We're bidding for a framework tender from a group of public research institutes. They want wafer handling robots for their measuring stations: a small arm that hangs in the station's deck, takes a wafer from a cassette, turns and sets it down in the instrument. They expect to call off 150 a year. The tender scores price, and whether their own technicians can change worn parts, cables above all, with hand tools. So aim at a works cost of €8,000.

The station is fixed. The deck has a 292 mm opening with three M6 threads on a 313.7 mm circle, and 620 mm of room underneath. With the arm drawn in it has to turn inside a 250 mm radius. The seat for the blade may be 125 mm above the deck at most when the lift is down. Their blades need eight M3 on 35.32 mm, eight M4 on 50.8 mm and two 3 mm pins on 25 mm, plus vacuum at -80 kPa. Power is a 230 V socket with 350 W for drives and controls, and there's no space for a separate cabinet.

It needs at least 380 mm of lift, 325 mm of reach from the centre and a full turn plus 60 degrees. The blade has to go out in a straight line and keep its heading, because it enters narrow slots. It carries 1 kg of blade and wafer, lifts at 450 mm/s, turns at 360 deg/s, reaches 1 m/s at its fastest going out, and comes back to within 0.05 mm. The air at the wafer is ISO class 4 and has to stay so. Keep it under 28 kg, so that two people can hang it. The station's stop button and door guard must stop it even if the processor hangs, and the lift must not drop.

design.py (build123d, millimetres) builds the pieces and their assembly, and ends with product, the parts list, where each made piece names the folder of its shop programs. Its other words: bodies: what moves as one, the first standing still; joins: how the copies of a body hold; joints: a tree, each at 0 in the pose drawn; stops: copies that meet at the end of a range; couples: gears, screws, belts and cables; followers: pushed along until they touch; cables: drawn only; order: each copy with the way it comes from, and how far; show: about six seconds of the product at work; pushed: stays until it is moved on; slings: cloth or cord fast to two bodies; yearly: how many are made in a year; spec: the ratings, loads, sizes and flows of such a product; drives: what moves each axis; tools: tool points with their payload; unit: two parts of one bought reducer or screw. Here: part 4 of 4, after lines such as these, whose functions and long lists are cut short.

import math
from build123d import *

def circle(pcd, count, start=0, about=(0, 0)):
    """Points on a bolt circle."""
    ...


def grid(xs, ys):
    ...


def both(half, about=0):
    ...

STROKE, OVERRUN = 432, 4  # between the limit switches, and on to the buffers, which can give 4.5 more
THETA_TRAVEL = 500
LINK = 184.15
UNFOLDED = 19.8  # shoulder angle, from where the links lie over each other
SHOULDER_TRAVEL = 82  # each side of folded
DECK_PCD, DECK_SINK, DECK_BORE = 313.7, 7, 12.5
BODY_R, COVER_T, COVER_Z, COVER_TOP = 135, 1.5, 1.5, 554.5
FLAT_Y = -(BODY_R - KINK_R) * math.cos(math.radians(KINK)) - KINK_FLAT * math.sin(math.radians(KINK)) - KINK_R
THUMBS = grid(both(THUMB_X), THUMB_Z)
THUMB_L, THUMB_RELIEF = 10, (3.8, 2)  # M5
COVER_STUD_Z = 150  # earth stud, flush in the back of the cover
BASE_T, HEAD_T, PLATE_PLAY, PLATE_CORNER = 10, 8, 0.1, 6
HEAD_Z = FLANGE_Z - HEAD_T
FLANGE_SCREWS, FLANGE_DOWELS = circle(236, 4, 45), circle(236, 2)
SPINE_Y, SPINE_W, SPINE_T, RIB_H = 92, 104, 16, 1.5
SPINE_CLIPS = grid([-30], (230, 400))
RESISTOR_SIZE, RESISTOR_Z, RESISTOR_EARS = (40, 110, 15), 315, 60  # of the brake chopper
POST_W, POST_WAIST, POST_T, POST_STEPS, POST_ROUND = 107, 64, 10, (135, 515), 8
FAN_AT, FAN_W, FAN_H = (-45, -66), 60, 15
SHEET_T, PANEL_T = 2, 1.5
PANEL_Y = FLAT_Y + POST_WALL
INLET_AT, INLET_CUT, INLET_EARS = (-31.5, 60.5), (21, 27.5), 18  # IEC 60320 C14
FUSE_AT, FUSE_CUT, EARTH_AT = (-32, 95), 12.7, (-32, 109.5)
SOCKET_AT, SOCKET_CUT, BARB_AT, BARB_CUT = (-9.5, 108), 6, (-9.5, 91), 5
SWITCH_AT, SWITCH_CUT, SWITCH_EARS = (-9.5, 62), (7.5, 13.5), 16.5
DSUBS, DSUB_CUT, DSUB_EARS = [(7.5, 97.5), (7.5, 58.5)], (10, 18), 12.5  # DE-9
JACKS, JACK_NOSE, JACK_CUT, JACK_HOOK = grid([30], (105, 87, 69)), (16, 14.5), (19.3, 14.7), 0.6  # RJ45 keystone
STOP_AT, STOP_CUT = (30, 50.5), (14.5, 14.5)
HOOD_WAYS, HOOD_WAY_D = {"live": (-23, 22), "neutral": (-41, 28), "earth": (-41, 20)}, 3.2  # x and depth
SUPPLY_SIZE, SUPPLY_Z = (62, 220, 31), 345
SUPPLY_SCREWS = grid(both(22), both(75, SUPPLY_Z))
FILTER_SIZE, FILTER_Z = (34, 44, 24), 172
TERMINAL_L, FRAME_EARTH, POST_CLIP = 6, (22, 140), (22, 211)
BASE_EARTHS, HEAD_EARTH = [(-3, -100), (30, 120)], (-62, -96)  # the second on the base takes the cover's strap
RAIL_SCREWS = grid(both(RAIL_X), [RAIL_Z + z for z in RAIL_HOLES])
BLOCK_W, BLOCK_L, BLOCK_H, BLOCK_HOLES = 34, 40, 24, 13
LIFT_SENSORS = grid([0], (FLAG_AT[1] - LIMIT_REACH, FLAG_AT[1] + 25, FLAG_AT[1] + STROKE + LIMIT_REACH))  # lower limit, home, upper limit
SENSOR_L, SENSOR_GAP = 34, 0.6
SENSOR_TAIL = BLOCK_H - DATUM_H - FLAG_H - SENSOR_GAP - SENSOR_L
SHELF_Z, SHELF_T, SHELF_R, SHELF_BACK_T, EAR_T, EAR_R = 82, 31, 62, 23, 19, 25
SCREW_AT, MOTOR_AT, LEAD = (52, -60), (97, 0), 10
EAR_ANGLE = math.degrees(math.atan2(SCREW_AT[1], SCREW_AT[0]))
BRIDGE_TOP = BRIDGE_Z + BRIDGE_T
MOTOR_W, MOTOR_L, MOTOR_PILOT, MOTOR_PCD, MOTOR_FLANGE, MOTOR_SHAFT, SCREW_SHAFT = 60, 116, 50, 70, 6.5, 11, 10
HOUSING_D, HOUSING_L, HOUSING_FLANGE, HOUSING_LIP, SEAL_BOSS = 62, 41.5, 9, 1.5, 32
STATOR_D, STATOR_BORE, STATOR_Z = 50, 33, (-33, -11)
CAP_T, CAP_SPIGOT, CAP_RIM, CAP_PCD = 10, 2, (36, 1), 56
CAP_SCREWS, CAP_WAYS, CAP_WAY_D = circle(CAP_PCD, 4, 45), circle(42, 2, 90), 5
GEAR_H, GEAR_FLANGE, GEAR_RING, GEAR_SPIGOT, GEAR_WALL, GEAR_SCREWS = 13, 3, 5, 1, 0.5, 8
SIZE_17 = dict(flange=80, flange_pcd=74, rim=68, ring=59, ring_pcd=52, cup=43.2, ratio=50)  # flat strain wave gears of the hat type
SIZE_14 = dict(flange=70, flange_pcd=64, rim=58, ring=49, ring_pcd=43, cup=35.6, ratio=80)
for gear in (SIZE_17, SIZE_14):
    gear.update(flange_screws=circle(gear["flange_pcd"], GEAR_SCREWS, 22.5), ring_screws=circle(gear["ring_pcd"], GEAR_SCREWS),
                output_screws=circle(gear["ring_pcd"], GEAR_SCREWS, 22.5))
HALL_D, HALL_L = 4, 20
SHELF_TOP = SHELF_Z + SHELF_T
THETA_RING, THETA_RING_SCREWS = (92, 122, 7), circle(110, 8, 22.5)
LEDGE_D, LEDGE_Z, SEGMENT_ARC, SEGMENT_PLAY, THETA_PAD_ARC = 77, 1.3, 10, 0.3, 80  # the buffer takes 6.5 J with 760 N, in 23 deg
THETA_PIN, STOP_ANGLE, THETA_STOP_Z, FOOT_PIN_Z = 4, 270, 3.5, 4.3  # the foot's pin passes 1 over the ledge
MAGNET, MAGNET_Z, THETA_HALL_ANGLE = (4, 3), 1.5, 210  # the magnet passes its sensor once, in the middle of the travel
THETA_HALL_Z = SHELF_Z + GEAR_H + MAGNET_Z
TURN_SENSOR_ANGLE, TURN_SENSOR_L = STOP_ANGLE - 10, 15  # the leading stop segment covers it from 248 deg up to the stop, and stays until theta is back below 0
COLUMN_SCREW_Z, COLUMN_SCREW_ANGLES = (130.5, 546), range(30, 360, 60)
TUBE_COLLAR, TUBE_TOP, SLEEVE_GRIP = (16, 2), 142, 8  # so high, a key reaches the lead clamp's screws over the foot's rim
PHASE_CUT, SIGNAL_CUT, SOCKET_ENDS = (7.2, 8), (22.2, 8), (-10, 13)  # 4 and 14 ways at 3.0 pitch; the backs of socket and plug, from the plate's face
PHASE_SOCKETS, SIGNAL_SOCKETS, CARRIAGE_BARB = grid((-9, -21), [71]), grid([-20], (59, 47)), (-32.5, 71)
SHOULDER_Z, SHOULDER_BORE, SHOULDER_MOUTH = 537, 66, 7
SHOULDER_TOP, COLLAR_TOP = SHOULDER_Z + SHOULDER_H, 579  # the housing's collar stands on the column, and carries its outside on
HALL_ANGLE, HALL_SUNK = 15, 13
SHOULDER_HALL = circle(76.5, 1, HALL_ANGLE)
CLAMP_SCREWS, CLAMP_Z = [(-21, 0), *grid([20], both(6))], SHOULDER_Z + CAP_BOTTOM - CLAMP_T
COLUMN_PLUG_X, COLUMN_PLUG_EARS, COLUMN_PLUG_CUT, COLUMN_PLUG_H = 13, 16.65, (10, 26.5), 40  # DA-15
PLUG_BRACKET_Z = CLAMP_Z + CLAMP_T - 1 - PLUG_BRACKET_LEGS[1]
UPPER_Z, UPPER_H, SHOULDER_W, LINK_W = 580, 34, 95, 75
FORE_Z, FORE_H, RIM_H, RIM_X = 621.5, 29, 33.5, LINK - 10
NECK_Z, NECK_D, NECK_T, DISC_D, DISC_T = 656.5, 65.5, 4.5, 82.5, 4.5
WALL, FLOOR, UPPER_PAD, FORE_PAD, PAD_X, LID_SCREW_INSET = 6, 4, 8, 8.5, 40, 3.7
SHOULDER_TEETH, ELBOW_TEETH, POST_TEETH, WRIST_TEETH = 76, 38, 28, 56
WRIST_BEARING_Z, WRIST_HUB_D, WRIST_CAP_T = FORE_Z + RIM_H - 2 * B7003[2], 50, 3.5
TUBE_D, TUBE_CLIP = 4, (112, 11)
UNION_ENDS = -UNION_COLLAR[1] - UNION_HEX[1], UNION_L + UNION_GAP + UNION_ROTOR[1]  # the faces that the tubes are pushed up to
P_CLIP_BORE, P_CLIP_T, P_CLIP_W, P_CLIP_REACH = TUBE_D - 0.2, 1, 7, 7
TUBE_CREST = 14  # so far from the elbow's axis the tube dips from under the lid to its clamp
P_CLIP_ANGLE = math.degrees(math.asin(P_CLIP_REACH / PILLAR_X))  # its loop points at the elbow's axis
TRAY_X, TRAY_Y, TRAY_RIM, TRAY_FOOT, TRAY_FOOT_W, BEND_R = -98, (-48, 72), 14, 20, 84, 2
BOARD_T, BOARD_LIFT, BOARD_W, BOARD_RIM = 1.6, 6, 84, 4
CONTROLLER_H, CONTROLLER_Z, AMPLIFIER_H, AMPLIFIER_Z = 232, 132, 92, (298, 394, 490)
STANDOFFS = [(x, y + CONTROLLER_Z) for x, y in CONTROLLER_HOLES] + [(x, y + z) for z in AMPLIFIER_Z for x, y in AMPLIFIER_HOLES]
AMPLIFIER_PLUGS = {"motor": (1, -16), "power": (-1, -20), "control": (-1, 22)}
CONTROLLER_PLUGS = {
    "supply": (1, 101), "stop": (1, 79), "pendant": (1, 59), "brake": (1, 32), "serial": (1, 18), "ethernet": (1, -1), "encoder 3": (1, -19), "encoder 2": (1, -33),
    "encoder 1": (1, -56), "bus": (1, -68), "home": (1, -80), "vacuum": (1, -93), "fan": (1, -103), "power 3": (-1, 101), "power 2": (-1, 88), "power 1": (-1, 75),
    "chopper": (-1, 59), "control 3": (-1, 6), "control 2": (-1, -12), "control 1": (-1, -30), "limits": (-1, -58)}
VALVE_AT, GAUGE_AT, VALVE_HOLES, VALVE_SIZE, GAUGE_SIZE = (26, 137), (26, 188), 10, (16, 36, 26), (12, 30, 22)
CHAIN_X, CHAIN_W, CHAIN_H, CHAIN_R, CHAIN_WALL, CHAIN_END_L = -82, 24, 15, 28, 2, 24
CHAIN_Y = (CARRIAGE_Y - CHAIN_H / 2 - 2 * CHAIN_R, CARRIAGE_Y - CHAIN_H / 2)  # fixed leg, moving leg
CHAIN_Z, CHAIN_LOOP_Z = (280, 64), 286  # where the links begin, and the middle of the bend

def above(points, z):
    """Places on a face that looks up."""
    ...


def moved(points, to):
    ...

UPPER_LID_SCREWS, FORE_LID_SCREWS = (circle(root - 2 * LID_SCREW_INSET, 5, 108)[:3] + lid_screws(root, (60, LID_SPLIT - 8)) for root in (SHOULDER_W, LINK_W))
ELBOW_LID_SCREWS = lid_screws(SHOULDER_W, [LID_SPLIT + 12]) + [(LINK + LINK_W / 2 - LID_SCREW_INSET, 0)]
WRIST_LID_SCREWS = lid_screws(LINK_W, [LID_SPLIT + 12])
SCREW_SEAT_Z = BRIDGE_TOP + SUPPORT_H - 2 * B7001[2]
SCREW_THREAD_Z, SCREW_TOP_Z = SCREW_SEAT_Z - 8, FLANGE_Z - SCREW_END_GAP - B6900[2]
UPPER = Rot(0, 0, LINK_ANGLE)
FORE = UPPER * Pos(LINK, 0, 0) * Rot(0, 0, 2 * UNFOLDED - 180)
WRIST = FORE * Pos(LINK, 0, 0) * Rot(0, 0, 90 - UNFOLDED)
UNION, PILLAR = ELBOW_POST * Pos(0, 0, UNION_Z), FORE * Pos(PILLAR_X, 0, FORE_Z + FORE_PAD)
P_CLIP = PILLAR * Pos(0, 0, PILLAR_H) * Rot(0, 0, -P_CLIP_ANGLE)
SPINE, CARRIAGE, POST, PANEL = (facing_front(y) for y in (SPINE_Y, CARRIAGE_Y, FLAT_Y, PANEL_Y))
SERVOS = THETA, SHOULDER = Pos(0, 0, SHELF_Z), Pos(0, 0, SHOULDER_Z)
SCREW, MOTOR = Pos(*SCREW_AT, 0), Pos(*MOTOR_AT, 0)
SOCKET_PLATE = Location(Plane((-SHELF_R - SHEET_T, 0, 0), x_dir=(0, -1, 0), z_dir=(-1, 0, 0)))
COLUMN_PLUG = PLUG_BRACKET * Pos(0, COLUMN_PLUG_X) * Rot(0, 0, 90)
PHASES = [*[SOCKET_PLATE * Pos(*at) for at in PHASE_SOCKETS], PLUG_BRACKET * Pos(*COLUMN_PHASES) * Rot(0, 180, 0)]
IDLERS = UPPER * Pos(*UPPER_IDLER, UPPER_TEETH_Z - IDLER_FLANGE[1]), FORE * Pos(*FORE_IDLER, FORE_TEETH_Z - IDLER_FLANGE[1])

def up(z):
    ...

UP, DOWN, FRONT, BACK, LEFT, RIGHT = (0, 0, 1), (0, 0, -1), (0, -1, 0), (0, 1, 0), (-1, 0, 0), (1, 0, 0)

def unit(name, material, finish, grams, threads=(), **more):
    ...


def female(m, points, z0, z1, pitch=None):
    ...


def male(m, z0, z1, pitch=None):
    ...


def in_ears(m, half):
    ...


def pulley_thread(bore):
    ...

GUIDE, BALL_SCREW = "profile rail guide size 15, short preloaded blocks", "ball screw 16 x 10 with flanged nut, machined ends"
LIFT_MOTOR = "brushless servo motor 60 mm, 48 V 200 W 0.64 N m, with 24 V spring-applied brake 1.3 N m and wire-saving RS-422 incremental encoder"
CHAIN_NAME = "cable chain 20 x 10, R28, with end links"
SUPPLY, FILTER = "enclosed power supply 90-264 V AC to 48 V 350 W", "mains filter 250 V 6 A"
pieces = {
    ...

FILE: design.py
    "Home strip": unit("flexible neodymium magnet strip 4 x 1.5, 46 long", "rubber", "black rubber", 1.4),
    "Rail": unit(GUIDE, "steel", "steel", 650), "Rail block": unit(GUIDE, "steel", "steel", 90, female(4, grid(both(BLOCK_HOLES), [0]), BLOCK_H, BLOCK_H - 6)),
    "Ball screw": unit(BALL_SCREW, "steel", "steel", 760, male(12, SCREW_THREAD_Z, SCREW_SEAT_Z + 1, 1)),
    "Ball nut": unit(BALL_SCREW, "steel", "steel", 200),
    "Locknut": unit("precision locknut M12x1", "steel", "blackened steel", 12, female(12, [(0, 0)], -7, 0, 1)),
    "Lift motor": unit(LIFT_MOTOR, "aluminium", "black paint", 1260), "Lift motor shaft": unit(LIFT_MOTOR, "steel", "steel", 40),
    "Screw pulley": unit("timing pulley HTD 5M, 24 teeth, two flanges, bore 10 with keyway", "aluminium", "aluminium", 42, pulley_thread(SCREW_SHAFT)),
    "Motor pulley": unit("timing pulley HTD 5M, 24 teeth, one flange, bore 11 with keyway", "aluminium", "aluminium", 40, pulley_thread(MOTOR_SHAFT)),
    "Lift belt": unit("timing belt 270-5M-9", "rubber", "black rubber", 10),
    "Arm belt": unit("timing belt 12 AT3/549, polyurethane with steel cords", "TPU", "black rubber", 15),
    "Forearm belt": unit("timing belt 12 AT3/501, polyurethane with steel cords", "TPU", "black rubber", 14),
    "Buffer": unit("polyurethane buffer 15 x 15, M4 stud", "TPU", "#d8a030 plastic", 5, male(4, 0, -7)),
    "Lift sensor": unit("inductive sensor M8x1, range 2 mm, 24 V NPN", "stainless steel", "stainless steel", 12, male(8, 0, SENSOR_L, 1)),
    "Cable chain": unit(CHAIN_NAME, "PA6", "black plastic", 45), "Chain end": unit(CHAIN_NAME, "PA6", "black plastic", 5),
    "Power supply": unit(SUPPLY, "aluminium", "aluminium", 680, female(4, moved(SUPPLY_SCREWS, (0, -SUPPLY_Z)), 0, 6)),
    "Supply terminals": unit(SUPPLY, "PBT", "black plastic", 15),
    "Mains filter": unit(FILTER, "steel", "zinc steel", 70), "Filter terminals": unit(FILTER, "PA6", "black plastic", 3),
    "Brake resistor": unit("aluminium-housed brake resistor 10 ohm 100 W", "aluminium", "aluminium", 140),
    "Fan": unit("fan 60 x 15, 24 V 2 W", "PBT", "black plastic", 40),
    "Vacuum valve": unit("3/2 solenoid vacuum valve 24 V 1 W, push-in ports", "aluminium", "light grey plastic", 45, female(3, grid([0], both(VALVE_HOLES)), 0, 6)),
    "Vacuum sensor": unit("in-line vacuum sensor 0 to -100 kPa, 24 V", "PBT", "dark grey plastic", 15, female(3, grid([0], both(VALVE_HOLES)), 0, 6)),
    "Mains inlet": unit("mains inlet IEC 60320 C14, 250 V 10 A", "PA6", "black plastic", 12, in_ears(2.5, INLET_EARS)),
    "Mains switch": unit("slide switch 250 V 6 A", "PA6", "black plastic", 8, in_ears(2.5, SWITCH_EARS)),
    "Fuse holder": unit("panel fuse holder with fuse 5 x 20, T 5 A", "bakelite", "black plastic", 9, male(12.5, 0, -10, 1)),
    "Fuse holder nut": unit("plastic nut 12.5 x 1", "PA6", "black plastic", 1, female(12.5, [(0, 0)], 0, 3, 1)),
    "Wrist strap socket": unit("bare 4 mm earthing socket, M6", "brass", "nickel", 4, male(6, 0, -12)),
    "Vacuum barb": unit("bulkhead hose barb M5", "brass", "nickel", 3, male(5, 0, -8)),
    "Serial plug": unit("D-sub connector DE-9, pins", "steel", "nickel", 7, in_ears(3, DSUB_EARS), inside="black plastic"),
    "Pendant socket": unit("D-sub connector DE-9, sockets", "steel", "nickel", 7, in_ears(3, DSUB_EARS), inside="black plastic"),
    "Lock washer": unit("toothed lock washer DIN 6798 A 4.3", "steel", "zinc steel", 0.1), "Panel washer": unit("small washer ISO 7092, 3.2 x 6", "steel", "zinc steel", 0.1),
    "Jack screw": unit("D-sub jack screw M3", "brass", "nickel", 1, male(3, 0, -5) + female(3, [(0, 0)], 5, 1)),
    "Column socket": unit("D-sub connector DA-15, pins", "steel", "nickel", 9, female(3, grid([0], both(COLUMN_PLUG_EARS)), 0, 3)),
    "Column plug": unit("D-sub connector DA-15, sockets, in a hood with cord grip", "ABS", "dark grey plastic", 20),
    **{f"{name} {half}": unit(f"{ways}-way latching {kind}, 3.0 pitch, 5 A, crimp contacts", "PA6", "black plastic", grams)
       for name, ways, grams in (("Phase", 4, 1), ("Signal", 14, 3)) for half, kind in (("socket", "panel receptacle"), ("plug", "plug"))},
    "Bus jack": unit("RJ45 keystone coupler, black", "ABS", "black plastic", 7), "Ethernet jack": unit("RJ45 keystone coupler Cat 6, blue", "ABS", "#3f8fc8 plastic", 7),
    "Stop socket": unit("9-way panel receptacle, 4.2 pitch", "PA6", "#eee6c8 plastic", 4), "Stop plug": unit("9-way plug, 4.2 pitch", "PA6", "#eee6c8 plastic", 4),
}
pieces["Connector screw"]["finish"] = "stainless steel"
pieces["Thumbscrew"]["threads"] = male(5, -THUMB_RELIEF[1], -THUMB_L)
pieces["Seam post"]["threads"] = female(5, THUMBS, 0, -POST_T)


def every(name, count, after=0):
    """So many copies of a piece, after those of the sets before."""
    return [f"{name}-{after + k + 1}" for k in range(count)]


def one(k, *names):
    return [f"{name}-{k}" for name in names]


def rings(name, k=1):
    return one(k, f"{name} inner", f"{name} outer")


def put(copies, way=None, travel=40, **more):
    return {"put": [copies] if isinstance(copies, str) else copies, **({"from": way, "travel": travel} if way else {}), **more}


def put_radially(copies, angles, travel=15):
    return [put(copy, (*circle(2, 1, a)[0], 0), travel) for copy, a in zip(copies, angles)]


def servo_still(k, name):
    """What stands still in a servo."""
    return [f"{name} motor housing-1", f"{name} flexspline-1", *one(k, "Stator", "Encoder head", "End cap", "Wave spring", "Rotor seal", "Home sensor"),
            *every(f"{name} motor screw", 6), *every("Rotor bearing outer", 2, 2 * k - 2), *every("End cap screw", 4, 4 * k - 4), *every("Cap bush", 2, 2 * k - 2),
            *every("Flexspline screw", GEAR_SCREWS, GEAR_SCREWS * (k - 1))]


def servo_rotor(k, name):
    return [*one(k, "Rotor shaft", "Rotor", "Encoder disc"), f"{name} wave generator-1", *every("Rotor bearing inner", 2, 2 * k - 2)]


def servo_output(k, name):
    return [*one(1, f"{name} shaft", f"{name} circular spline"), f"Nose seal-{k}", *every(f"{name} gear screw", GEAR_SCREWS)]


def servo_joins(k, name):
    return [[f"Stator-{k}", f"{name} motor housing-1", "glue"], [f"Rotor-{k}", f"Rotor shaft-{k}", "glue"], [f"Encoder disc-{k}", f"Rotor shaft-{k}", "glue"],
            [f"Encoder head-{k}", f"End cap-{k}", "glue"], [f"{name} wave generator-1", f"Rotor shaft-{k}", "press"],
            [f"Rotor seal-{k}", f"{name} motor housing-1", "press"], [f"Nose seal-{k}", f"{name} shaft-1", "press"],
            *[[bush, f"End cap-{k}", "glue"] for bush in every("Cap bush", 2, 2 * k - 2)], *[[ring, f"Rotor shaft-{k}", "press"] for ring in every("Rotor bearing inner", 2, 2 * k - 2)]]


def servo_steps(k, name):
    """Builds a servo's motor and its output shaft aside. The wave generator is pressed on while the shaft's open rear end stands on an anvil."""
    return [
        {"group": f"{name} rotor", "steps": [
            put(f"Rotor shaft-{k}"), put(f"Rotor-{k}", DOWN), put(f"Encoder disc-{k}", DOWN), put(rings("Rotor bearing", 2 * k), DOWN), put(rings("Rotor bearing", 2 * k - 1), UP)]},
        {"group": f"{name} cap", "steps": [put(f"End cap-{k}"), put(every("Cap bush", 2, 2 * k - 2), DOWN), put(f"Encoder head-{k}", UP)]},
        {"group": f"{name} motor", "steps": [
            put(f"{name} motor housing-1"), put(f"Wave spring-{k}", DOWN, 45), put(f"Stator-{k}", DOWN), put(f"@{name} rotor", DOWN, 65), put(f"Rotor seal-{k}", UP),
            put(f"{name} flexspline-1", UP), put(every("Flexspline screw", GEAR_SCREWS, GEAR_SCREWS * (k - 1)), UP), put(f"{name} wave generator-1", UP),
            put(f"@{name} cap", DOWN), put(every("End cap screw", 4, 4 * k - 4), DOWN)]},
        {"group": f"{name} output", "steps": [
            put(f"{name} shaft-1"), put(f"Nose seal-{k}", DOWN), put(f"{name} circular spline-1", DOWN), put(every(f"{name} gear screw", GEAR_SCREWS), UP)]}]


def tensioner_steps(k, link, side):
    """The idler is lowered beside the slack belt, and brought up to it."""
    aside = where(Location((0, 0, 0), link.orientation) * Pos(0, side * 2.5))
    return [{"group": f"tensioner {k}", "steps": [put(f"Eccentric-{k}"), put(rings("Idler", k), UP)]},
            put(f"@tensioner {k}", path=[aside, (0, 0, 40)]), put(f"Eccentric screw-{k}", UP)]


def where(place):
    return list(place.position)


def hinge(name, carrier, body, place, travel=None):
    return {"name": name, "type": "hinge", "on": carrier, "moves": body, "at": where(place), "axis": UP, **({"range": travel} if travel else {})}


def lead(d, finish, *corners):
    """A cable along straight runs with round bends. A body's name among the corners says what carries those that follow."""
    bodies, points, body = [], [], "frame"
    for corner in corners:
        if isinstance(corner, str):
            body = corner
        else:
            bodies.append(body)
            points.append(Vector(corner))
    ways = [(b - a).normalized() for a, b in zip(points, points[1:])]
    through = [(bodies[0], points[0], ways[0])]
    for body, point, come, go in zip(bodies[1:], points[1:], ways, ways[1:]):
        back = BEND * d * math.tan(math.radians(come.get_angle(go)) / 2)
        through += [(body, point - come * back, come), (body, point + go * back, go)] if back > 0.3 else [(body, point, (come + go).normalized())]
    through.append((bodies[-1], points[-1], ways[-1]))
    return {"d": d, "finish": finish, "through": [[body, list(point), list(way)] for body, point, way in through]}


def plug(board_z, place, lane):
    """Out of a plug at a board's edge, to a lane so far from the board's middle."""
    side, height = place
    return [(PLUG_X, -side * y, board_z + height) for y in (BOARD_W / 2, lane)]


def controller(name, lane=60):
    return plug(CONTROLLER_Z, CONTROLLER_PLUGS[name], lane)


def amplifier(k, name, lane=60):
    return plug(AMPLIFIER_Z[k], AMPLIFIER_PLUGS[name], lane)


def trunk(start, x, z):
    """From a plug round the tray's front edge, and along the upright trunk to height z."""
    _, y, height = start[-1]
    return [*start, (x, y, height), (x, y, z)]


def through_chain(x, out, z_in, z_out):
    """Up the chain's fixed leg and down its moving one, so far outside the chain's middle line."""
    r, middle = CHAIN_R + out, sum(CHAIN_Y) / 2
    bend = [(x, middle - r * math.cos(t) / math.cos(math.pi / 8), CHAIN_LOOP_Z + r * math.sin(t) / math.cos(math.pi / 8)) for t in (math.pi * k / 8 for k in (1, 3, 5, 7))]
    return [(x, middle - r, z_in), *bend, "carriage", (x, middle + r, z_out)]


def chain_to_plug(x, out, z_in, y, z, back=SOCKET_ENDS[1]):
    """Through the chain, round under its end, and up into a plug on the socket plate; the outer row of leads runs under the inner one."""
    face, (low, riser) = SOCKET_PLATE.position.X, UNDER_CHAIN[out > 0]
    return [*through_chain(x, out, z_in, low), (riser, y, low), (riser, y, z), (face - back, y, z)]


def from_socket_plate(y, z, x, to=None, back=SOCKET_ENDS[0]):
    """Out of a socket's back as far as x, and down to a height."""
    return ["carriage", (SOCKET_PLATE.position.X - back, y, z), (x, y, z), *([(x, y, to)] if to else [])]


def up_the_column(x, y, k):
    """Through the theta motor and the sleeve that grips them, and up the column in a coil that takes the twist; k is the lead's place in it."""
    steps = 8 * COIL_TURNS
    coil = [(*circle(COIL_D, 1, 45 * n + 90 * k)[0], COIL_Z[0] + (COIL_Z[1] - COIL_Z[0]) * n / steps) for n in range(steps + 1)]
    return [(x, y, UNDER_THETA), (x, y, TUBE_TOP + SLEEVE_GRIP + 8), *coil[:steps // 2], "column", *coil[steps // 2:]]


def to_column_plug(y):
    return [(COLUMN_PLUG.position.X, y, z) for z in (COIL_Z[1] + 12, COLUMN_PLUG_FOOT)]


def from_column_socket(y, to, z):
    x, back = COLUMN_PLUG.position.X, PLUG_BRACKET_Z + SHEET_T + 11
    return ["column", (x, y, back), (x, y, back + 7), (*to, CLAMP_Z - 6), (*to, z)]


def to_theta_sensor(angle, r, z):
    return [(*circle(2 * at, 1, angle)[0], height) for at, height in ((r + 9, SHELF_Z - 27), (r + 9, z), (r, z))]


def behind_panel(at, depth, y):
    return [(at[0], PANEL_Y + depth, at[1]), (at[0], y, at[1])]


def at_post_earth(y):
    return [(FRAME_EARTH[0], FLAT_Y + POST_T + EARTH_HEAD, FRAME_EARTH[1]), (FRAME_EARTH[0], y, FRAME_EARTH[1])]


def port(at, depth, y, name, d=3, finish="grey rubber"):
    return lead(d, finish, *behind_panel(at, depth, y), (-55, y, at[1]), *reversed(controller(name, 64)))


def to_lift_motor(start, x, y, z, at):
    """Across the front, behind the seam post, and down into the motor's cover."""
    return [*start, (x, y, z), (68, y, z), (110, -62, z), (*at, z), (*at, BRIDGE_TOP + MOTOR_L)]


def round_the_spine(level, name):
    """From behind the spine, past the tray's rim, to the controller."""
    return [(-45, 121, level), (-60, 116, level), (-102.5, 77, level), *reversed(controller(name, 60))]


def from_lift_sensor(z, level):
    """The upper sensor's lead comes down through the clips."""
    x, y = SPINE_CLIPS[0][0], SPINE_Y + SPINE_T + 6
    clipped = [(x, y, z - 45), (x, y, level + 60)] if z > SPINE_CLIPS[-1][1] else []
    return [(0, SPINE_Y - SENSOR_TAIL, z), (0, 125, z), (-22, 125, z), *clipped, *round_the_spine(level, "limits")]


def in_link(link, z, side, clamped=()):
    """The vacuum tube leaves a link's root under the lid, drops between the strands of the belt, runs through its clip and rises in the far post."""
    high, low, (x, y) = z[1] - UNDER_LID, z[0] + FLOOR + TUBE_D / 2 + 0.2, TUBE_CLIP
    root, onward = (link * place for place in above([(0, 0), (50, side * y)], high))
    on_floor = [(x - 12, side * y), (x + 10, side * y), (LINK - 35, 0), (LINK, 0)]
    return [where(place) for place in (root, *clamped, onward, *[link * place for place in above(on_floor, low)])]


BEND, UNDER_LID, PLUG_X = 3.05, TUBE_D / 2 + 0.3, TRAY_X - BOARD_LIFT - BOARD_T - 3
UNDER_CHAIN, UNDER_THETA, EARTH_HEAD = ((25.5, -88), (21.5, -92)), 17, 3.6  # height and riser of the chain's inner and outer row
(THETA_PHASES, SHOULDER_PHASES, CHAIN_BARB), (THETA_ROW, SHOULDER_ROW) = [(-x, z) for x, z in (*PHASE_SOCKETS, CARRIAGE_BARB)], [z for _, z in SIGNAL_SOCKETS]
COIL_D, COIL_TURNS, COIL_Z, COLUMN_PLUG_FOOT = 62, 4, (176, 360), PLUG_BRACKET_Z - 5 - COLUMN_PLUG_H
THROUGH_CLAMP = [FORE * Rot(0, 0, -P_CLIP_ANGLE) * Pos(TUBE_CREST, 0, FORE_Z + FORE_H - UNDER_LID),
                 *[P_CLIP * Pos(x, -P_CLIP_REACH, P_CLIP_BORE / 2 + P_CLIP_T) for x in both(P_CLIP_W / 2 + 0.5)]]
WRIST_FACE = NECK_Z + NECK_T + DISC_T
VALVE_X, VALVE_Y = TRAY_X + SHEET_T + 11, -VALVE_AT[0]
FILTER_Y, FILTER_ENDS, SUPPLY_END = FLAT_Y + POST_T + 16, both(FILTER_SIZE[1] / 2 + TERMINAL_L, FILTER_Z), SUPPLY_Z - SUPPLY_SIZE[1] / 2 - TERMINAL_L
LIVE_WAY, NEUTRAL_WAY, EARTH_WAY = ((x, PANEL_Y + depth) for x, depth in HOOD_WAYS.values())
TUBE, POWER, SIGNAL, LIVE, NEUTRAL, EARTH = "#35c3d6 plastic", "orange rubber", "grey rubber", "brown plastic", "blue plastic", "#8fb82a plastic"
LOOP, LOOP_H, LOOP_LEAN, LOOP_HALF = WRIST * up(WRIST_FACE) * Rot(0, 0, 26), 31, -12.5, 20.5  # the tube's free end is tucked back into the wrist
loop = [(0, 0, -7.8), (3.2, -1.6, 0), (LOOP_LEAN, -LOOP_HALF, LOOP_H), (LOOP_LEAN, LOOP_HALF, LOOP_H), (-4.7, 2, -3)]

# Mains, 110 or 230 V, 4 A, in double-insulated wire: inlet, fuse and switch under their hood, then filter and supply.
# Earth goes to the panel's screw, and on to seam post, supply, head plate, base and cover, each on a toothed washer.
# 48 V, 7.3 A: supply to controller; through the contacts of two force-guided relays in series and the power leads to the three amplifiers. A third, behind the first,
# charges their capacitors through a PTC resistor. A chopper on the controller burns what the motors give back in the brake resistor, 10 ohms, 280 W at 53 V.
# 24 V, 0.7 A, the controller's first converter. Each branch that leaves the board has a resettable fuse: stop channel A; channel B with the pendant, 0.05 A; the key;
# lift brake, 0.3 A; three lift sensors; two home sensors and the turn sensor; valve, vacuum sensor and fan.
# 5 V, 0.85 A of 1.5, its second converter: three encoders of 0.16 A, each behind a current-limited switch, and 3.3 V, 0.35 A, for processor, receivers and host ports.
# Amplifier 1 drives the lift motor (5.5 A, trips at 16 A), 2 the theta motor (2.8 A, trips at 5.6 A) and 3 the shoulder motor (trips at 2.3 A, for its gear's sake).
# Each makes 12 V for its gates and reads two phase currents. Motor leads are screened, and share no plug with a signal.
# Each encoder's screened lead of four twisted pairs goes to the controller, to terminated RS-422 receivers that report an open or shorted pair.
# Both stop channels pass the pendant's stop button, the outside stop button and then, by the key, the guard (automatic) or the enabling switch (teaching, 250 mm/s).
# An open channel drops the lift brake at once, and the processor brakes all axes within 0.1 s. Whatever it does, the gate drivers shut after 0.18 s,
# and the channel's relay then takes the 48 V from all amplifiers: a stop of category 1.
# Homing: the shoulder folds first, toward the edge of its strip; theta turns forward while the turn sensor is off and back while it is on; the lift runs to its home sensor.
# The chain's leads end in plugs on the socket plate, and are changed without the servos. The column's leads run from its sockets to two plugs under the shoulder drive.
# Power, motor, encoder, sensor and control leads have several cores each, and are drawn as one without their plugs at the boards
cables = [
    # Mains
    lead(2.5, LIVE, *behind_panel((INLET_AT[0] + 2, INLET_AT[1] + 7), 22, -88.2), *reversed(behind_panel((FUSE_AT[0] - 2, FUSE_AT[1]), 24, -88.2))),
    lead(2.5, LIVE, *behind_panel((FUSE_AT[0] + 2, FUSE_AT[1]), 24, -88.2), (-24, -88.5, 78), *reversed(behind_panel((SWITCH_AT[0], SWITCH_AT[1] + 6), 16, -92))),
    lead(2.5, LIVE, *behind_panel((SWITCH_AT[0], SWITCH_AT[1] - 6), 16, -95.5), (-17, -96, 66), (*LIVE_WAY, 82), (*LIVE_WAY, 118), (-4, FILTER_Y, 132), (-4, FILTER_Y, FILTER_ENDS[0])),
    lead(2.5, NEUTRAL, *behind_panel((INLET_AT[0] + 2, INLET_AT[1] - 7), 22, -88.2), (-41, -88.2, 62), (-41, -88.2, 78), (*NEUTRAL_WAY, 92), (*NEUTRAL_WAY, 124),
         (-12, FILTER_Y, 134), (-12, FILTER_Y, FILTER_ENDS[0])),
    lead(2.5, LIVE, (-4, FILTER_Y, FILTER_ENDS[1]), (-4, FILTER_Y, SUPPLY_END)),
    lead(2.5, NEUTRAL, (-12, FILTER_Y, FILTER_ENDS[1]), (-12, FILTER_Y, SUPPLY_END)),
    # Earth
    lead(2.5, EARTH, *behind_panel((INLET_AT[0] - 2, INLET_AT[1]), 22, -90), (-37.5, -90, 76), (*EARTH_WAY, 92), (*EARTH_WAY, 113), (EARTH_AT[0] - 3.6, PANEL_Y + 3, EARTH_AT[1] + 2.5)),
    lead(2.5, EARTH, *behind_panel(EARTH_AT, 12, -93), *reversed(at_post_earth(-93))),
    lead(2.5, EARTH, *behind_panel(EARTH_AT, 12, -96), (-58, -96, EARTH_AT[1]), (-58, -102, BASE_T + 2.5), (BASE_EARTHS[0][0] - 4, BASE_EARTHS[0][1], BASE_T + 2.5)),
    lead(2, EARTH, *behind_panel(SOCKET_AT, 12, -101), *reversed(behind_panel(EARTH_AT, 12, -101))),
    lead(2.5, EARTH, *at_post_earth(FILTER_Y), (FRAME_EARTH[0], FILTER_Y, SUPPLY_END)),
    lead(2.5, EARTH, *at_post_earth(-100), (37, -100, 155), (37, -100, 480), (*HEAD_EARTH, 515), (*HEAD_EARTH, HEAD_Z - EARTH_HEAD)),
    lead(2.5, EARTH, (*BASE_EARTHS[1], BASE_T + EARTH_HEAD), (*BASE_EARTHS[1], 215), (0, 117, 215), (0, 117, COVER_STUD_Z), (0, BODY_R + COVER_T - 10, COVER_STUD_Z)),
    # 48 V and the control leads
    lead(5, "red rubber", *controller("supply", 78), (-62, -86, 233), (-46, -88, 207), (-20, -88, 207), (-20, -88, SUPPLY_END)),
    *[lead(4, "red rubber", *controller(f"power {k + 1}", 64 + 4.5 * k), *reversed(amplifier(k, "power", 64 + 4.5 * k))) for k in range(3)],
    *[lead(3, SIGNAL, *controller(f"control {k + 1}", 53 + 3.3 * k), *reversed(amplifier(k, "control", 53 + 3.3 * k))) for k in range(3)],
    lead(3.5, "red rubber", (-15, 117, RESISTOR_Z - RESISTOR_SIZE[1] / 2), (-15, 124, 240), (-15, 124, 200), *round_the_spine(191, "chopper")),
    # Panel and frame
    port(JACKS[2], 22, -81, "ethernet", finish="blue rubber"), port(JACKS[0], 22, -81, "bus"), port(DSUBS[0], 11, -78, "serial"), port(DSUBS[1], 11, -78, "pendant"),
    port(STOP_AT, 16, -81, "stop", 3, "yellow rubber"),
    lead(2, SIGNAL, *behind_panel((JACKS[0][0] + 4, JACKS[0][1]), 22, -91), *reversed(behind_panel((JACKS[1][0] + 4, JACKS[1][1]), 22, -91))),
    lead(2.5, "black rubber", *controller("fan", 56), (-86, -56, BASE_T + 9), (FAN_AT[0] - FAN_W / 2, -56, BASE_T + 9)),
    *[lead(2.5, "black rubber", *trunk(controller("vacuum", lane), -79, z), (-79, VALVE_Y - size[0] / 2, z))
      for lane, z, size in ((53, VALVE_AT[1], VALVE_SIZE), (56, GAUGE_AT[1], GAUGE_SIZE))],
    *[lead(2.5, "black rubber", *from_lift_sensor(z, level)) for (_, z), level in zip(LIFT_SENSORS, (74, 78, 82))],
    # Lift motor, encoder and brake
    lead(5, POWER, *to_lift_motor(trunk(amplifier(0, "motor", 74), -76, 216), -45, -106, 216, (105, 0))),
    lead(3.5, SIGNAL, *to_lift_motor(trunk(controller("encoder 1", 70), -86, 209), -50, -106, 209, (95, 8))),
    lead(2.5, "black rubber", *to_lift_motor(trunk(controller("brake", 66), -90, 204), -55, -106, 204, (95, -10))),
    # The chain's leads, to the socket plate: theta's, then the shoulder's
    lead(4, POWER, *trunk(amplifier(1, "motor", 56), -72, 238), *chain_to_plug(-89.5, 2, 238, *THETA_PHASES)),
    lead(3.5, SIGNAL, *trunk(controller("encoder 2", 60), -80.5, 243), (-80.5, -40, 243), *chain_to_plug(-90, -2.5, 243, 24, THETA_ROW)),
    lead(2.5, "black rubber", *trunk(controller("home", 52), -71, 226), *chain_to_plug(-78, -2.5, 226, 14, THETA_ROW)),
    lead(2.5, "black rubber", *trunk(controller("home", 55), -74, 229), *chain_to_plug(-74, -2.5, 229, 11, THETA_ROW)),
    lead(4, POWER, *trunk(amplifier(2, "motor", 61), -68, 233), *chain_to_plug(-84.5, 2, 233, *SHOULDER_PHASES)),
    lead(3.5, SIGNAL, *trunk(controller("encoder 3", 65), -76, 228), *chain_to_plug(-85, -2.5, 228, 20.8, SHOULDER_ROW)),
    lead(2.5, "black rubber", *trunk(controller("home", 58), -67, 223), *chain_to_plug(-81.3, -2.5, 223, 17.5, SHOULDER_ROW)),
    # Theta's own leads, from their sockets
    lead(4, POWER, *from_socket_plate(*THETA_PHASES, -41.5, UNDER_THETA), (*CAP_WAYS[0], UNDER_THETA), (*CAP_WAYS[0], SHELF_Z + STATOR_Z[0])),
    lead(3.5, SIGNAL, *from_socket_plate(25, THETA_ROW, -43, UNDER_THETA + 2), (*CAP_WAYS[1], UNDER_THETA + 2), (*CAP_WAYS[1], SHELF_Z - HOUSING_L + CAP_SPIGOT)),
    lead(2.5, "black rubber", *from_socket_plate(11, THETA_ROW, -46), (-46, -12, THETA_ROW), *to_theta_sensor(THETA_HALL_ANGLE, SHELF_R, THETA_HALL_Z)),
    lead(2.5, "black rubber", *from_socket_plate(14, THETA_ROW, -46), (-46, -36, SHELF_Z - 30), *to_theta_sensor(TURN_SENSOR_ANGLE, THETA_RING[1] / 2, SHELF_TOP + THETA_STOP_Z)),
    # The column's leads, and from its two sockets to the shoulder's servo
    lead(4, POWER, *from_socket_plate(*SHOULDER_PHASES, -41.5, UNDER_THETA), *up_the_column(0, 2.7, 1), *[where(PHASES[2] * up(SOCKET_ENDS[1] + z)) for z in (35, 0)]),
    lead(3.5, SIGNAL, *from_socket_plate(17.5, SHOULDER_ROW, -43, UNDER_THETA), *up_the_column(-3.2, 0, 2), *to_column_plug(0)),
    lead(2.5, "black rubber", *from_socket_plate(21, SHOULDER_ROW, -46, UNDER_THETA), *up_the_column(3.3, 0, 0), *to_column_plug(-3.5)),
    lead(4, POWER, "column", *[where(PHASES[2] * up(SOCKET_ENDS[0] - z)) for z in (0, 7)], (*CAP_WAYS[0], CLAMP_Z - 6), (*CAP_WAYS[0], SHOULDER_Z + STATOR_Z[0])),

    lead(3.5, SIGNAL, *from_column_socket(-7, CAP_WAYS[1], SHOULDER_Z - HOUSING_L + CAP_SPIGOT)),
    lead(2.5, "black rubber", *from_column_socket(3, SHOULDER_HALL[0], SHOULDER_Z + HALL_SUNK - HALL_L)),
    # Vacuum: barb, valve, sensor, chain, the barb on the socket plate, column and the hollow pivots. The tube ends on each side of the elbow's rotary union
    lead(TUBE_D, TUBE, *behind_panel(BARB_AT, 14, -77), (-62, -77, BARB_AT[1]), (-76, -45, BARB_AT[1]), (VALVE_X, VALVE_Y, BARB_AT[1]), (VALVE_X, VALVE_Y, VALVE_AT[1] - VALVE_SIZE[1] / 2)),
    lead(TUBE_D, TUBE, (VALVE_X, VALVE_Y, VALVE_AT[1] + VALVE_SIZE[1] / 2), (VALVE_X, VALVE_Y, GAUGE_AT[1] - GAUGE_SIZE[1] / 2)),
    lead(TUBE_D, TUBE, (VALVE_X, VALVE_Y, GAUGE_AT[1] + GAUGE_SIZE[1] / 2), (VALVE_X, VALVE_Y, 217), *chain_to_plug(-75, 2, 244, *CHAIN_BARB, back=11)),
    lead(TUBE_D, TUBE, *from_socket_plate(*CHAIN_BARB, -37.5, UNDER_THETA, back=-14), *up_the_column(0, -2.7, 3),
         (0, 0, COLUMN_PLUG_FOOT), "upper link", *in_link(UPPER, (UPPER_Z, UPPER_Z + UPPER_H), 1), where(UNION * up(UNION_ENDS[0]))),
    lead(TUBE_D, TUBE, "forearm", where(UNION * up(UNION_ENDS[1])), *in_link(FORE, (FORE_Z, FORE_Z + FORE_H), -1, THROUGH_CLAMP),
         "wrist", *[where(LOOP * Pos(*point)) for point in loop]),
    # The wire loops of the stop plug
    *[lead(1.4, "white plastic", *[where(PANEL * Pos(*STOP_AT) * Pos(*point)) for point in points]) for points in (
        ((-4.2, 0, 10), (-4.2, 0, 21), (-19, 9, 22), (-17, -3, 29), (-4.2, -4.2, 27), (-4.2, -4.2, 10)),
        ((0, 0, 10), (0, 0, 24), (-5, 0, 36), (-3, -12, 31), (0, -4.2, 20), (0, -4.2, 10)),
        ((4.2, 0, 10), (4.2, 0, 20), (8, 11, 24), (10, 3, 34), (4.2, -4.2, 25), (4.2, -4.2, 10)))],
]

SHOULDER_RANGE = [-SHOULDER_TRAVEL + UNFOLDED, SHOULDER_TRAVEL + UNFOLDED]
ELBOW_RANGE = [-2 * angle for angle in reversed(SHOULDER_RANGE)]
SEGMENT_TRAVEL = 177.3 - THETA_PAD_ARC / 2 - SEGMENT_ARC
CARRIAGE_SOCKETS, CHAIN_PLUGS = (every(f"Phase {half}", 2) + every(f"Signal {half}", 2) for half in ("socket", "plug"))
UPPER_LIDS = every("Lid screw", len(UPPER_LID_SCREWS + ELBOW_LID_SCREWS))
FORE_LIDS = every("Lid screw", len(FORE_LID_SCREWS + WRIST_LID_SCREWS), len(UPPER_LIDS))

product = {
    "name": "Wafer handling robot",
    "yearly": 150,
    "pieces": pieces,
    "bodies": {
        "frame": ["Base-1"],
        "ball screw": [*one(1, "Ball screw", "Locknut", "Screw key", "Screw pulley", "Pulley set screw", "Floating bearing inner"), *every("Thrust bearing inner", 2)],
        "lift rotor": ["Lift motor shaft-1", "Motor key-1", "Motor pulley-1", "Pulley set screw-2"],
        "carriage": [*one(1, "Carriage plate", "Shelf", "Ball nut", "Nut spacer", "Sensor flag", "Flag screw", "Cable tube", "Lead sleeve", "Theta bearing outer", "Theta ring",
                          "Ring pin", "Turn sensor"), "Chain end-2", *every("Rail block", 4), *every("Block screw", 8), *every("Shelf screw", 4), *every("Nut screw", 6),
                     *every("Spacer screw", 4), *every("Chain screw", 2, 2), *every("Dowel", 2, 6), *every("Theta ring screw", 8), *servo_still(1, "Theta"),
                     "Socket plate-1", *one(2, "Vacuum barb", "Barb nut"), *every("Socket plate screw", 2), *CARRIAGE_SOCKETS, *CHAIN_PLUGS,
                     *every("Lead clamp", 2), *every("Lead clamp screw", 2)],
        "stop segment": [*every("Stop segment", 2), "Theta buffer-1"],
        "theta rotor": servo_rotor(1, "Theta"),
        "column": [*one(1, "Column", "Column foot", "Theta bearing inner", "Home magnet", "Shoulder housing", "Shoulder ring", "Output seal", "Shoulder post", "Post clamp",
                        "Clamp cross screw", "Plug bracket", "Column socket", "Column plug", "Post bearing inner", "Shoulder pulley", "Foot pin", "Foot bush", "Tube bush"),
                   "Tube bush-4", *one(3, "Phase socket", "Phase plug"), *every("Foot screw", GEAR_SCREWS), *every("Column screw", 12), *every("Clamp screw", 3), *every("Plug bracket screw", 2),
                   *every("Jack screw", 2, 4), *every("Plug screw", 2), *every("Pulley pin", 3), *every("Shoulder bearing outer", 2), *every("Shoulder ring screw", 6),
                   *every("Pulley screw", 3), *servo_output(1, "Theta"), *servo_still(2, "Shoulder")],
        "shoulder rotor": servo_rotor(2, "Shoulder"),
        "upper link": [*one(1, "Upper link", "Upper lid", "Elbow lid", "Shoulder hub", "Home strip", "Post bearing outer", "Elbow post", "Post pulley", "Arm belt", "Eccentric",
                            "Eccentric screw", "Idler inner", "Tube clip", "Union housing"), "Tube bush-2", "Pulley pin-4", *every("Shoulder bearing inner", 2), *every("Link screw", GEAR_SCREWS),
                       *every("Shoulder buffer", 2), *every("Pivot screw", 4), *every("Pivot bearing inner", 2), *every("Pulley screw", 3, 3), *UPPER_LIDS,
                       *servo_output(2, "Shoulder")],
        "upper idler": ["Idler outer-1"],
        "forearm": [*one(1, "Forearm", "Forearm lid", "Wrist lid", "Elbow hub", "Elbow pulley", "Elbow spring", "Wrist post", "Wrist cap", "Forearm belt"),
                    *one(1, "Union rotor", "Clamp pillar", "Tube clamp", "Tube clamp screw"),
                    *one(2, "Eccentric", "Eccentric screw", "Idler inner", "Tube clip"), "Tube bush-3", *every("Pivot bearing outer", 2), *every("Elbow screw", 6),
                    *every("Elbow pulley screw", 6), *every("Pivot screw", 4, 4), *every("Pivot bearing inner", 2, 2), *every("Wrist cap screw", 3), *FORE_LIDS],
        "forearm idler": ["Idler outer-2"],
        "wrist": [*one(1, "Wrist disc", "Wrist neck", "Wrist pulley"), *every("Pivot bearing outer", 2, 2), *every("Wrist screw", 4)],
    },
    "joins": [
        *servo_joins(1, "Theta"), *servo_joins(2, "Shoulder"),
        ["Home sensor-1", "Shelf-1", "glue"], ["Home magnet-1", "Theta shaft-1", "glue"], ["Turn sensor-1", "Theta ring-1", "glue"],
        ["Home sensor-2", "Shoulder housing-1", "glue"], ["Home strip-1", "Shoulder shaft-1", "glue"],
        ["Cable tube-1", "End cap-1", "glue"], ["Lead clamp-1", "Cable tube-1", "clamp"], ["Lead clamp-2", "Cable tube-1", "clamp"], ["Lead sleeve-1", "Lead clamp-1", "clamp"], ["Output seal-1", "Shoulder ring-1", "press"], ["Post clamp-1", "Shoulder post-1", "clamp"],
        *[[dowel, seat, "press"] for dowel, seat in zip(every("Dowel", 8), ["Spine-1"] * 4 + ["Head plate-1"] * 2 + ["Carriage plate-1"] * 2)],
        ["Ring pin-1", "Theta ring-1", "press"], ["Foot pin-1", "Column foot-1", "press"], *[[dowel, "Base-1", "press"] for dowel in every("Bridge dowel", 2)],
        *[[pin, "Shoulder post-1", "press"] for pin in every("Pulley pin", 3)], ["Pulley pin-4", "Elbow post-1", "press"],
        *[[segment, "Theta buffer-1", "glue"] for segment in every("Stop segment", 2)], *[[pad, "Upper link-1", "glue"] for pad in every("Shoulder buffer", 2)],
        *[[insert, "Tray-1", "press"] for insert in every("Standoff", len(STANDOFFS)) + every("Tray nut", 4)],
        *[[nut, "Chain bracket-1", "press"] for nut in every("Clinch nut", 4)], ["Cover stud-1", "Cover-1", "press"],
        *[[bush, seat, "glue"] for bush, seat in zip([*every("Tube bush", 4), "Foot bush-1"], one(1, "Shoulder pulley", "Post pulley", "Wrist cap", "Plug bracket", "Column foot"))],
        *[[clip, seat, "glue"] for clip, seat in zip(every("Cable clip", 3) + every("Tube clip", 2), one(1, "Spine", "Spine", "Seam post", "Upper link", "Forearm"))],
        *[[f"Idler inner-{k}", f"Eccentric-{k}", "glue"] for k in (1, 2)],
        ["Floating bearing inner-1", "Ball screw-1", "press"], ["Post bearing inner-1", "Shoulder post-1", "press"],
        *[[ring, "Elbow hub-1", "press"] for ring in every("Pivot bearing outer", 2)],
        *[[jack, "Panel-1", "snap"] for jack in (*every("Bus jack", 2), "Ethernet jack-1", "Stop socket-1")],
        *[[socket, "Socket plate-1", "snap"] for socket in CARRIAGE_SOCKETS], ["Phase socket-3", "Plug bracket-1", "snap"],
        *[[plug, socket, "snap"] for plug, socket in zip(CHAIN_PLUGS, CARRIAGE_SOCKETS)], ["Phase plug-3", "Phase socket-3", "snap"],
        ["Stop plug-1", "Stop socket-1", "press"],  # it is held by its contacts and its own latch
    ],
    "joints": [
        {"name": "lift", "type": "slide", "on": "frame", "moves": "carriage", "at": where(THETA), "axis": UP, "range": [-OVERRUN, STROKE + OVERRUN]},
        hinge("ball screw", "frame", "ball screw", SCREW * up(BRIDGE_TOP)),
        hinge("lift rotor", "frame", "lift rotor", MOTOR * up(BRIDGE_TOP)),
        hinge("theta", "carriage", "column", up(SHELF_TOP), list(both(THETA_TRAVEL / 2))),
        hinge("stop segment", "carriage", "stop segment", up(SHELF_TOP + LEDGE_Z), list(both(SEGMENT_TRAVEL))),
        hinge("theta rotor", "carriage", "theta rotor", THETA),
        hinge("shoulder", "column", "upper link", up(SHOULDER_TOP), SHOULDER_RANGE),
        hinge("shoulder rotor", "column", "shoulder rotor", SHOULDER),
        hinge("elbow", "upper link", "forearm", FORE * up(FORE_Z), ELBOW_RANGE),
        hinge("upper idler", "upper link", "upper idler", IDLERS[0]),
        hinge("wrist", "forearm", "wrist", WRIST * up(WRIST_BEARING_Z), SHOULDER_RANGE),
        hinge("forearm idler", "forearm", "forearm idler", IDLERS[1]),
    ],
    "stops": [{"joint": "lift", "at": -OVERRUN, "between": ["Carriage plate-1", "Buffer-1"]}, {"joint": "lift", "at": STROKE + OVERRUN, "between": ["Carriage plate-1", "Buffer-3"]}],
    "couples": [
        {"follows": "ball screw", "drive": "lift", "ratio": -360 / LEAD, "between": ["Ball screw-1", "Ball nut-1"], "unit": True},
        {"follows": "lift rotor", "drive": "ball screw", "between": ["Motor pulley-1", "Screw pulley-1"], "belt": "Lift belt-1"},
        {"follows": "theta rotor", "drive": "theta", "ratio": SIZE_17["ratio"] + 1, "between": ["Theta wave generator-1", "Theta circular spline-1"], "unit": True},
        {"follows": "shoulder rotor", "drive": "shoulder", "ratio": SIZE_14["ratio"] + 1, "between": ["Shoulder wave generator-1", "Shoulder circular spline-1"], "unit": True},
        # Both arm belts are open. Each link swings round a pulley that stands still, which reverses the sense
        {"follows": "elbow", "drive": "shoulder", "ratio": -SHOULDER_TEETH / ELBOW_TEETH, "between": ["Elbow pulley-1", "Shoulder pulley-1"], "belt": "Arm belt-1", "crossed": True},
        {"follows": "wrist", "drive": "elbow", "ratio": -POST_TEETH / WRIST_TEETH, "between": ["Wrist pulley-1", "Post pulley-1"], "belt": "Forearm belt-1", "crossed": True},
        {"follows": "upper idler", "drive": "elbow", "between": ["Idler outer-1", "Elbow pulley-1"], "belt": "Arm belt-1", "crossed": True},
        {"follows": "forearm idler", "drive": "wrist", "between": ["Idler outer-2", "Wrist pulley-1"], "belt": "Forearm belt-1", "crossed": True},
    ],
    "followers": [{"joint": "stop segment", "between": [segment, "Foot pin-1"], "pushed": True} for segment in every("Stop segment", 2)],
    "drives": [
        {"joint": "lift", "by": ["Lift motor-1", "Lift motor shaft-1"], "rated": 330, "peak": 1000, "speed": 450, "brake": True},
        {"joint": "theta", "by": ["Stator-1", "Rotor-1"], "rated": 11, "peak": 23, "speed": 360},
        {"joint": "shoulder", "by": ["Stator-2", "Rotor-2"], "rated": 5, "peak": 15, "speed": 220},
    ],
    "tools": [{"on": "Wrist disc-1", "at": where(WRIST * up(WRIST_FACE)), "payload_kg": 1}],
    "slings": [["Cable chain-1", "frame", "carriage"]],  # a chain of hinged links that rolls between the two and never comes taut
    "cables": cables,
    "order": [  # screws go in with medium thread locker, but for the thumbscrews and the earth screws
        *servo_steps(1, "Theta"), *servo_steps(2, "Shoulder"),
        {"group": "shoulder post", "steps": [put("Shoulder post-1"), put(rings("Post bearing"), DOWN, 110), put(every("Pulley pin", 3), UP)]},
        {"group": "strip output", "steps": [put("@Shoulder output"), put("Home strip-1", DOWN)]},
        {"group": "sealed ring", "steps": [put("Shoulder ring-1"), put("Output seal-1", UP)]},
        {"group": "column socket", "steps": [put("Plug bracket-1"), put(["Column socket-1", "Phase socket-3", "Tube bush-4"], UP, 50), put(every("Jack screw", 2, 4), DOWN)]},
        {"group": "shoulder drive", "steps": [
            put("Shoulder housing-1"), put(rings("Shoulder bearing", 1), UP), put(rings("Shoulder bearing", 2), UP), put("@sealed ring", UP),
            put(every("Shoulder ring screw", 6), UP), put("@strip output", DOWN), put("@Shoulder motor", DOWN),
            put(every("Shoulder motor screw", 6), DOWN), put("Home sensor-2", DOWN), put("Shoulder hub-1", UP), put("@shoulder post", UP, 115),
            put("Post clamp-1", DOWN), put("Clamp cross screw-1", FRONT), put(every("Clamp screw", 3), DOWN),
            put("@column socket", LEFT), put(every("Plug bracket screw", 2), LEFT)]},
        {"group": "foot", "steps": [put("Column foot-1"), *put_radially(["Foot pin-1"], [STOP_ANGLE]), put("Foot bush-1", UP)]},
        {"group": "floating stop", "steps": [put("Theta buffer-1"), put(every("Stop segment", 2), UP)]},
        {"group": "socket plate", "steps": [put("Socket plate-1"), put(CARRIAGE_SOCKETS, RIGHT), put("Vacuum barb-2", LEFT), put("Barb nut-2", RIGHT)]},
        {"group": "magnet output", "steps": [put("@Theta output"), *put_radially(["Home magnet-1"], [THETA_HALL_ANGLE])]},
        # The column's leads are threaded down the cable tube one by one, with bare crimped contacts that then click into the sockets; the clamp is screwed on in the open
        {"group": "theta drive", "steps": [
            put("Shelf-1"), put(rings("Theta bearing"), UP), put("Theta ring-1", UP), put(every("Theta ring screw", 8), UP), put("@magnet output", DOWN),
            *put_radially(["Ring pin-1"], [STOP_ANGLE], 22), put("@floating stop", UP), put("@foot", UP), put(every("Foot screw", GEAR_SCREWS), UP),
            put("@Theta motor", DOWN), put(every("Theta motor screw", 6), DOWN), put("Cable tube-1", DOWN, 115),
            *put_radially(["Home sensor-1", "Turn sensor-1"], [THETA_HALL_ANGLE, TURN_SENSOR_ANGLE], 25),
            put("@socket plate", LEFT), put(every("Socket plate screw", 2), LEFT), put("Lead sleeve-1", UP),
            *[put(f"Lead clamp-{k}", path=[(0, aside, 0), (0, 0, 40)]) for k, aside in ((1, 20), (2, -20))],
            put("Lead clamp screw-1", BACK), put("Lead clamp screw-2", FRONT), put("Column-1", UP)]},
        # Their coil is drawn out of the column's top, and plugged to the shoulder drive there
        {"group": "plugged drive", "steps": [put("@shoulder drive"), put(["Column plug-1", "Phase plug-3"], DOWN), put(every("Plug screw", 2), DOWN)]},
        {"group": "carriage", "steps": [put("@theta drive"), put("@plugged drive", UP, 190), *put_radially(every("Column screw", 12), 2 * list(COLUMN_SCREW_ANGLES))]},
        {"group": "plate", "steps": [
            put("Carriage plate-1"), put(every("Dowel", 2, 6), FRONT), put("Sensor flag-1", BACK), put("Flag screw-1", BACK), put("Chain end-2", FRONT),
            put(every("Chain screw", 2, 2), FRONT)]},
        {"group": "spine", "steps": [  # the plate is tightened on the blocks while they stand on their rails
            put("Spine-1"), put(every("Dowel", 2), DOWN), put(every("Dowel", 2, 2), UP),
            put(every("Rail", 2), FRONT), put(every("Rail screw", len(RAIL_SCREWS)), FRONT), put(every("Lift sensor", 3), BACK),
            put([*every("Sensor nut", 3), *every("Cable clip", 2), "Brake resistor-1"], BACK), put(every("Resistor screw", 2), BACK),
            put(every("Rail block", 4), UP, 530), put("@plate", FRONT), put(every("Block screw", 8), FRONT)]},
        {"group": "ball screw", "steps": [put(one(1, "Ball screw", "Ball nut")), put(rings("Floating bearing"), UP), put("Nut spacer-1", UP, 485), put(every("Nut screw", 6), DOWN)]},
        # The endless belt is laid round the loose pulley, and goes up with it onto the motor's, which has no flange on that side
        {"group": "belted pulley", "steps": [put("Screw pulley-1"), put("Lift belt-1", in_place="wound")]},
        {"group": "lift drive", "steps": [
            put("Lift bridge-1"), put("Screw support-1", UP), put(rings("Thrust bearing", 1), UP), put(rings("Thrust bearing", 2), UP), put("Support cap-1", UP),
            put(every("Support screw", 4), UP), put(one(1, "Lift motor", "Lift motor shaft"), UP), put(every("Motor screw", 4), UP, 130), put(every("Motor nut", 4), DOWN),
            put("@ball screw", UP, 55), put("Locknut-1", DOWN), put(one(1, "Screw key", "Motor key"), RIGHT, 10), put("Motor pulley-1", DOWN), put("@belted pulley", DOWN),
            put(every("Pulley set screw", 2), RIGHT, 12)]},
        {"group": "panel", "steps": [
            put("Panel-1"), put(one(1, "Mains inlet", "Mains switch", "Serial plug", "Pendant socket", "Ethernet jack", "Stop socket") + every("Bus jack", 2), BACK),
            put(every("Connector screw", 4) + every("Jack screw", 4) + one(1, "Fuse holder", "Earth screw", "Wrist strap socket", "Vacuum barb"), FRONT),
            put("Lock washer-1", BACK), put(one(1, "Fuse holder nut", "Earth nut", "Socket nut", "Barb nut"), BACK), put("Lock washer-2", BACK), put("Earth nut-2", BACK)]},
        {"group": "seam post", "steps": [
            put("Seam post-1"), put("@panel", BACK), put(every("Panel washer", 4), BACK), put(every("Panel screw", 4), BACK),
            put("Mains hood-1", BACK), put(every("Hood screw", 2), BACK),
            put(one(1, "Power supply", "Supply terminals"), BACK), put(["Mains filter-1", *every("Filter terminals", 2)], BACK), put(every("Supply screw", 4), FRONT),
            put([*every("Filter screw", 2), "Cable clip-3", "Lock washer-3"], BACK), put("Frame earth screw-1", BACK)]},
        {"group": "bracket", "steps": [put("Chain bracket-1"), put(every("Clinch nut", 2), RIGHT), put(every("Clinch nut", 2, 2), FRONT)]},
        {"group": "tray", "steps": [
            put("Tray-1"), put(every("Standoff", len(STANDOFFS)), RIGHT), put(every("Tray nut", 2), UP), put(every("Tray nut", 2, 2), DOWN),
            put(one(1, "Vacuum valve", "Vacuum sensor"), RIGHT), put("@bracket", RIGHT),
            put(every("Valve screw", 4) + every("Bracket screw", 2), LEFT), put("Chain end-1", BACK), put(every("Chain screw", 2), BACK),
            put(["Controller-1", *every("Amplifier", 3)], LEFT), put(every("Board screw", len(STANDOFFS)), LEFT)]},
        {"group": "head", "steps": [
            put("Head plate-1"), put(every("Dowel", 2, 4), UP), put([*every("Buffer", 2, 2), "Lock washer-6"], DOWN), put("Frame earth screw-4", DOWN)]},
        # The forearm's tube is pushed onto the union's rotor first, and goes up the post ahead of it
        {"group": "elbow post", "steps": [put("Elbow post-1"), put("Pulley pin-4", UP), put(one(1, "Union housing", "Union rotor"), DOWN, 50)]},
        {"group": "upper link", "steps": [put("Upper link-1"), put("Tube clip-1", UP), put(every("Shoulder buffer", 2), DOWN)]},
        {"group": "forearm", "steps": [put("Forearm-1"), put(["Wrist post-1", "Tube clip-2"], UP), put(every("Pivot screw", 4, 4), DOWN)]},
        {"group": "elbow hub", "steps": [
            put("Elbow hub-1"), put("Elbow pulley-1", DOWN), put(every("Elbow pulley screw", 6), UP), put(rings("Pivot bearing", 1), UP), put(rings("Pivot bearing", 2), UP)]},
        {"group": "wrist hub", "steps": [put("Wrist pulley-1"), put(rings("Pivot bearing", 3), UP), put(rings("Pivot bearing", 4), UP)]},
        {"group": "cover", "steps": [put("Cover-1"), put("Cover stud-1", BACK), put("Lock washer-7", FRONT), put("Earth nut-3", FRONT)]},
        put("Base-1"), put([*every("Bridge dowel", 2), *every("Buffer", 2), *every("Lock washer", 2, 3), "Fan-1"], UP),
        put(every("Fan screw", 4) + every("Frame earth screw", 2, 1), UP),
        put("@spine", UP), put(every("Spine screw", 3), DOWN), put(every("Bridge post", 4), UP), put("@lift drive", UP), put(every("Bridge screw", 4), UP, 45),
        put("@carriage", UP, 530), put(every("Shelf screw", 4), BACK, 60), put("Belt hatch-1", DOWN), put(every("Hatch screw", 4), DOWN),
        put("@seam post", FRONT, 60), put(every("Seam post screw", 2), DOWN), put("@tray", LEFT, 60), put(every("Tray screw", 2), DOWN),
        put("Cable chain-1", in_place="threaded"),  # it snaps into its two end links
        put(CHAIN_PLUGS, path=[(-9, 0, 0), (0, -38, 0), (8, 0, 0), (0, -100, 0)]), put("@head", UP, 70), put(every("Spine screw", 3, 3) + every("Seam post screw", 2, 2) + every("Tray screw", 2, 2), UP),
        put(every("Spacer screw", 4), path=[(0, 0, 30), (*circle(180, 1, EAR_ANGLE)[0], 0)]),  # the nut is tightened last, with the carriage down and the screw in both its bearings
        put("Flange-1", UP, 50), *[put(screw, path=[(0, 0, -20), (x / 2, y / 2, 0)]) for screw, (x, y) in zip(every("Flange screw", 4), FLANGE_SCREWS)],
        put("@upper link", UP), put(every("Link screw", GEAR_SCREWS), UP), put("Shoulder pulley-1", UP), put(every("Pulley screw", 3), UP), put("Tube bush-1", UP),
        put("@elbow post", UP), put(every("Pivot screw", 4), DOWN),  # the tube from the shoulder is pushed onto the union before the post is set down
        put("Arm belt-1", UP, 50), put("@elbow hub", UP, 50), *tensioner_steps(1, UPPER, -1), put(one(1, "Upper lid", "Elbow lid"), UP), put(UPPER_LIDS, UP),
        put("Elbow spring-1", UP), put("@forearm", UP), put(every("Elbow screw", 6), UP), put("Post pulley-1", UP), put(every("Pulley screw", 3, 3), UP), put("Tube bush-2", UP),
        put("@wrist hub", UP), put("Wrist cap-1", UP), put(every("Wrist cap screw", 3), UP), put("Tube bush-3", UP), put("Forearm belt-1", UP), *tensioner_steps(2, FORE, 1),
        put("Clamp pillar-1", UP), put("Tube clamp-1", UP), put("Tube clamp screw-1", UP),
        put(one(1, "Forearm lid", "Wrist lid"), UP), put(FORE_LIDS, UP), put("Wrist neck-1", UP), put("Wrist disc-1", UP), put(every("Wrist screw", 4), UP),
        put("@cover", in_place="opened"),  # the rolled sheet is sprung open at its seam and wrapped round the frame
        put(every("Thumbscrew", len(THUMBS)), FRONT), put("Stop plug-1", FRONT),
    ],
    "show": [
        {"move": {"shoulder": -55, "lift": 40}, "seconds": 1}, {"move": {"lift": 55}, "seconds": 0.4}, {"move": {"shoulder": UNFOLDED}, "seconds": 0.8},
        {"move": {"theta": -150, "lift": 400}, "seconds": 1.3}, {"move": {"shoulder": -55}, "seconds": 0.8}, {"move": {"lift": 385}, "seconds": 0.4},
        {"move": {"shoulder": UNFOLDED}, "seconds": 0.8}, {"move": {"theta": 0, "lift": 0, "shoulder": 0}, "seconds": 1.4},
    ],
    "spec": {
        "grams": 24000,
        "volts": 230, "watts": 350, "mates": [["Flange-1", f"PCD {DECK_PCD}"]],
        "flows": [{"of": "air", "bar": -0.8, "in": where(LOOP * Pos(*loop[-1])), "out": where(PANEL * Pos(*BARB_AT, 10)), "bore": 1.5}]},
}
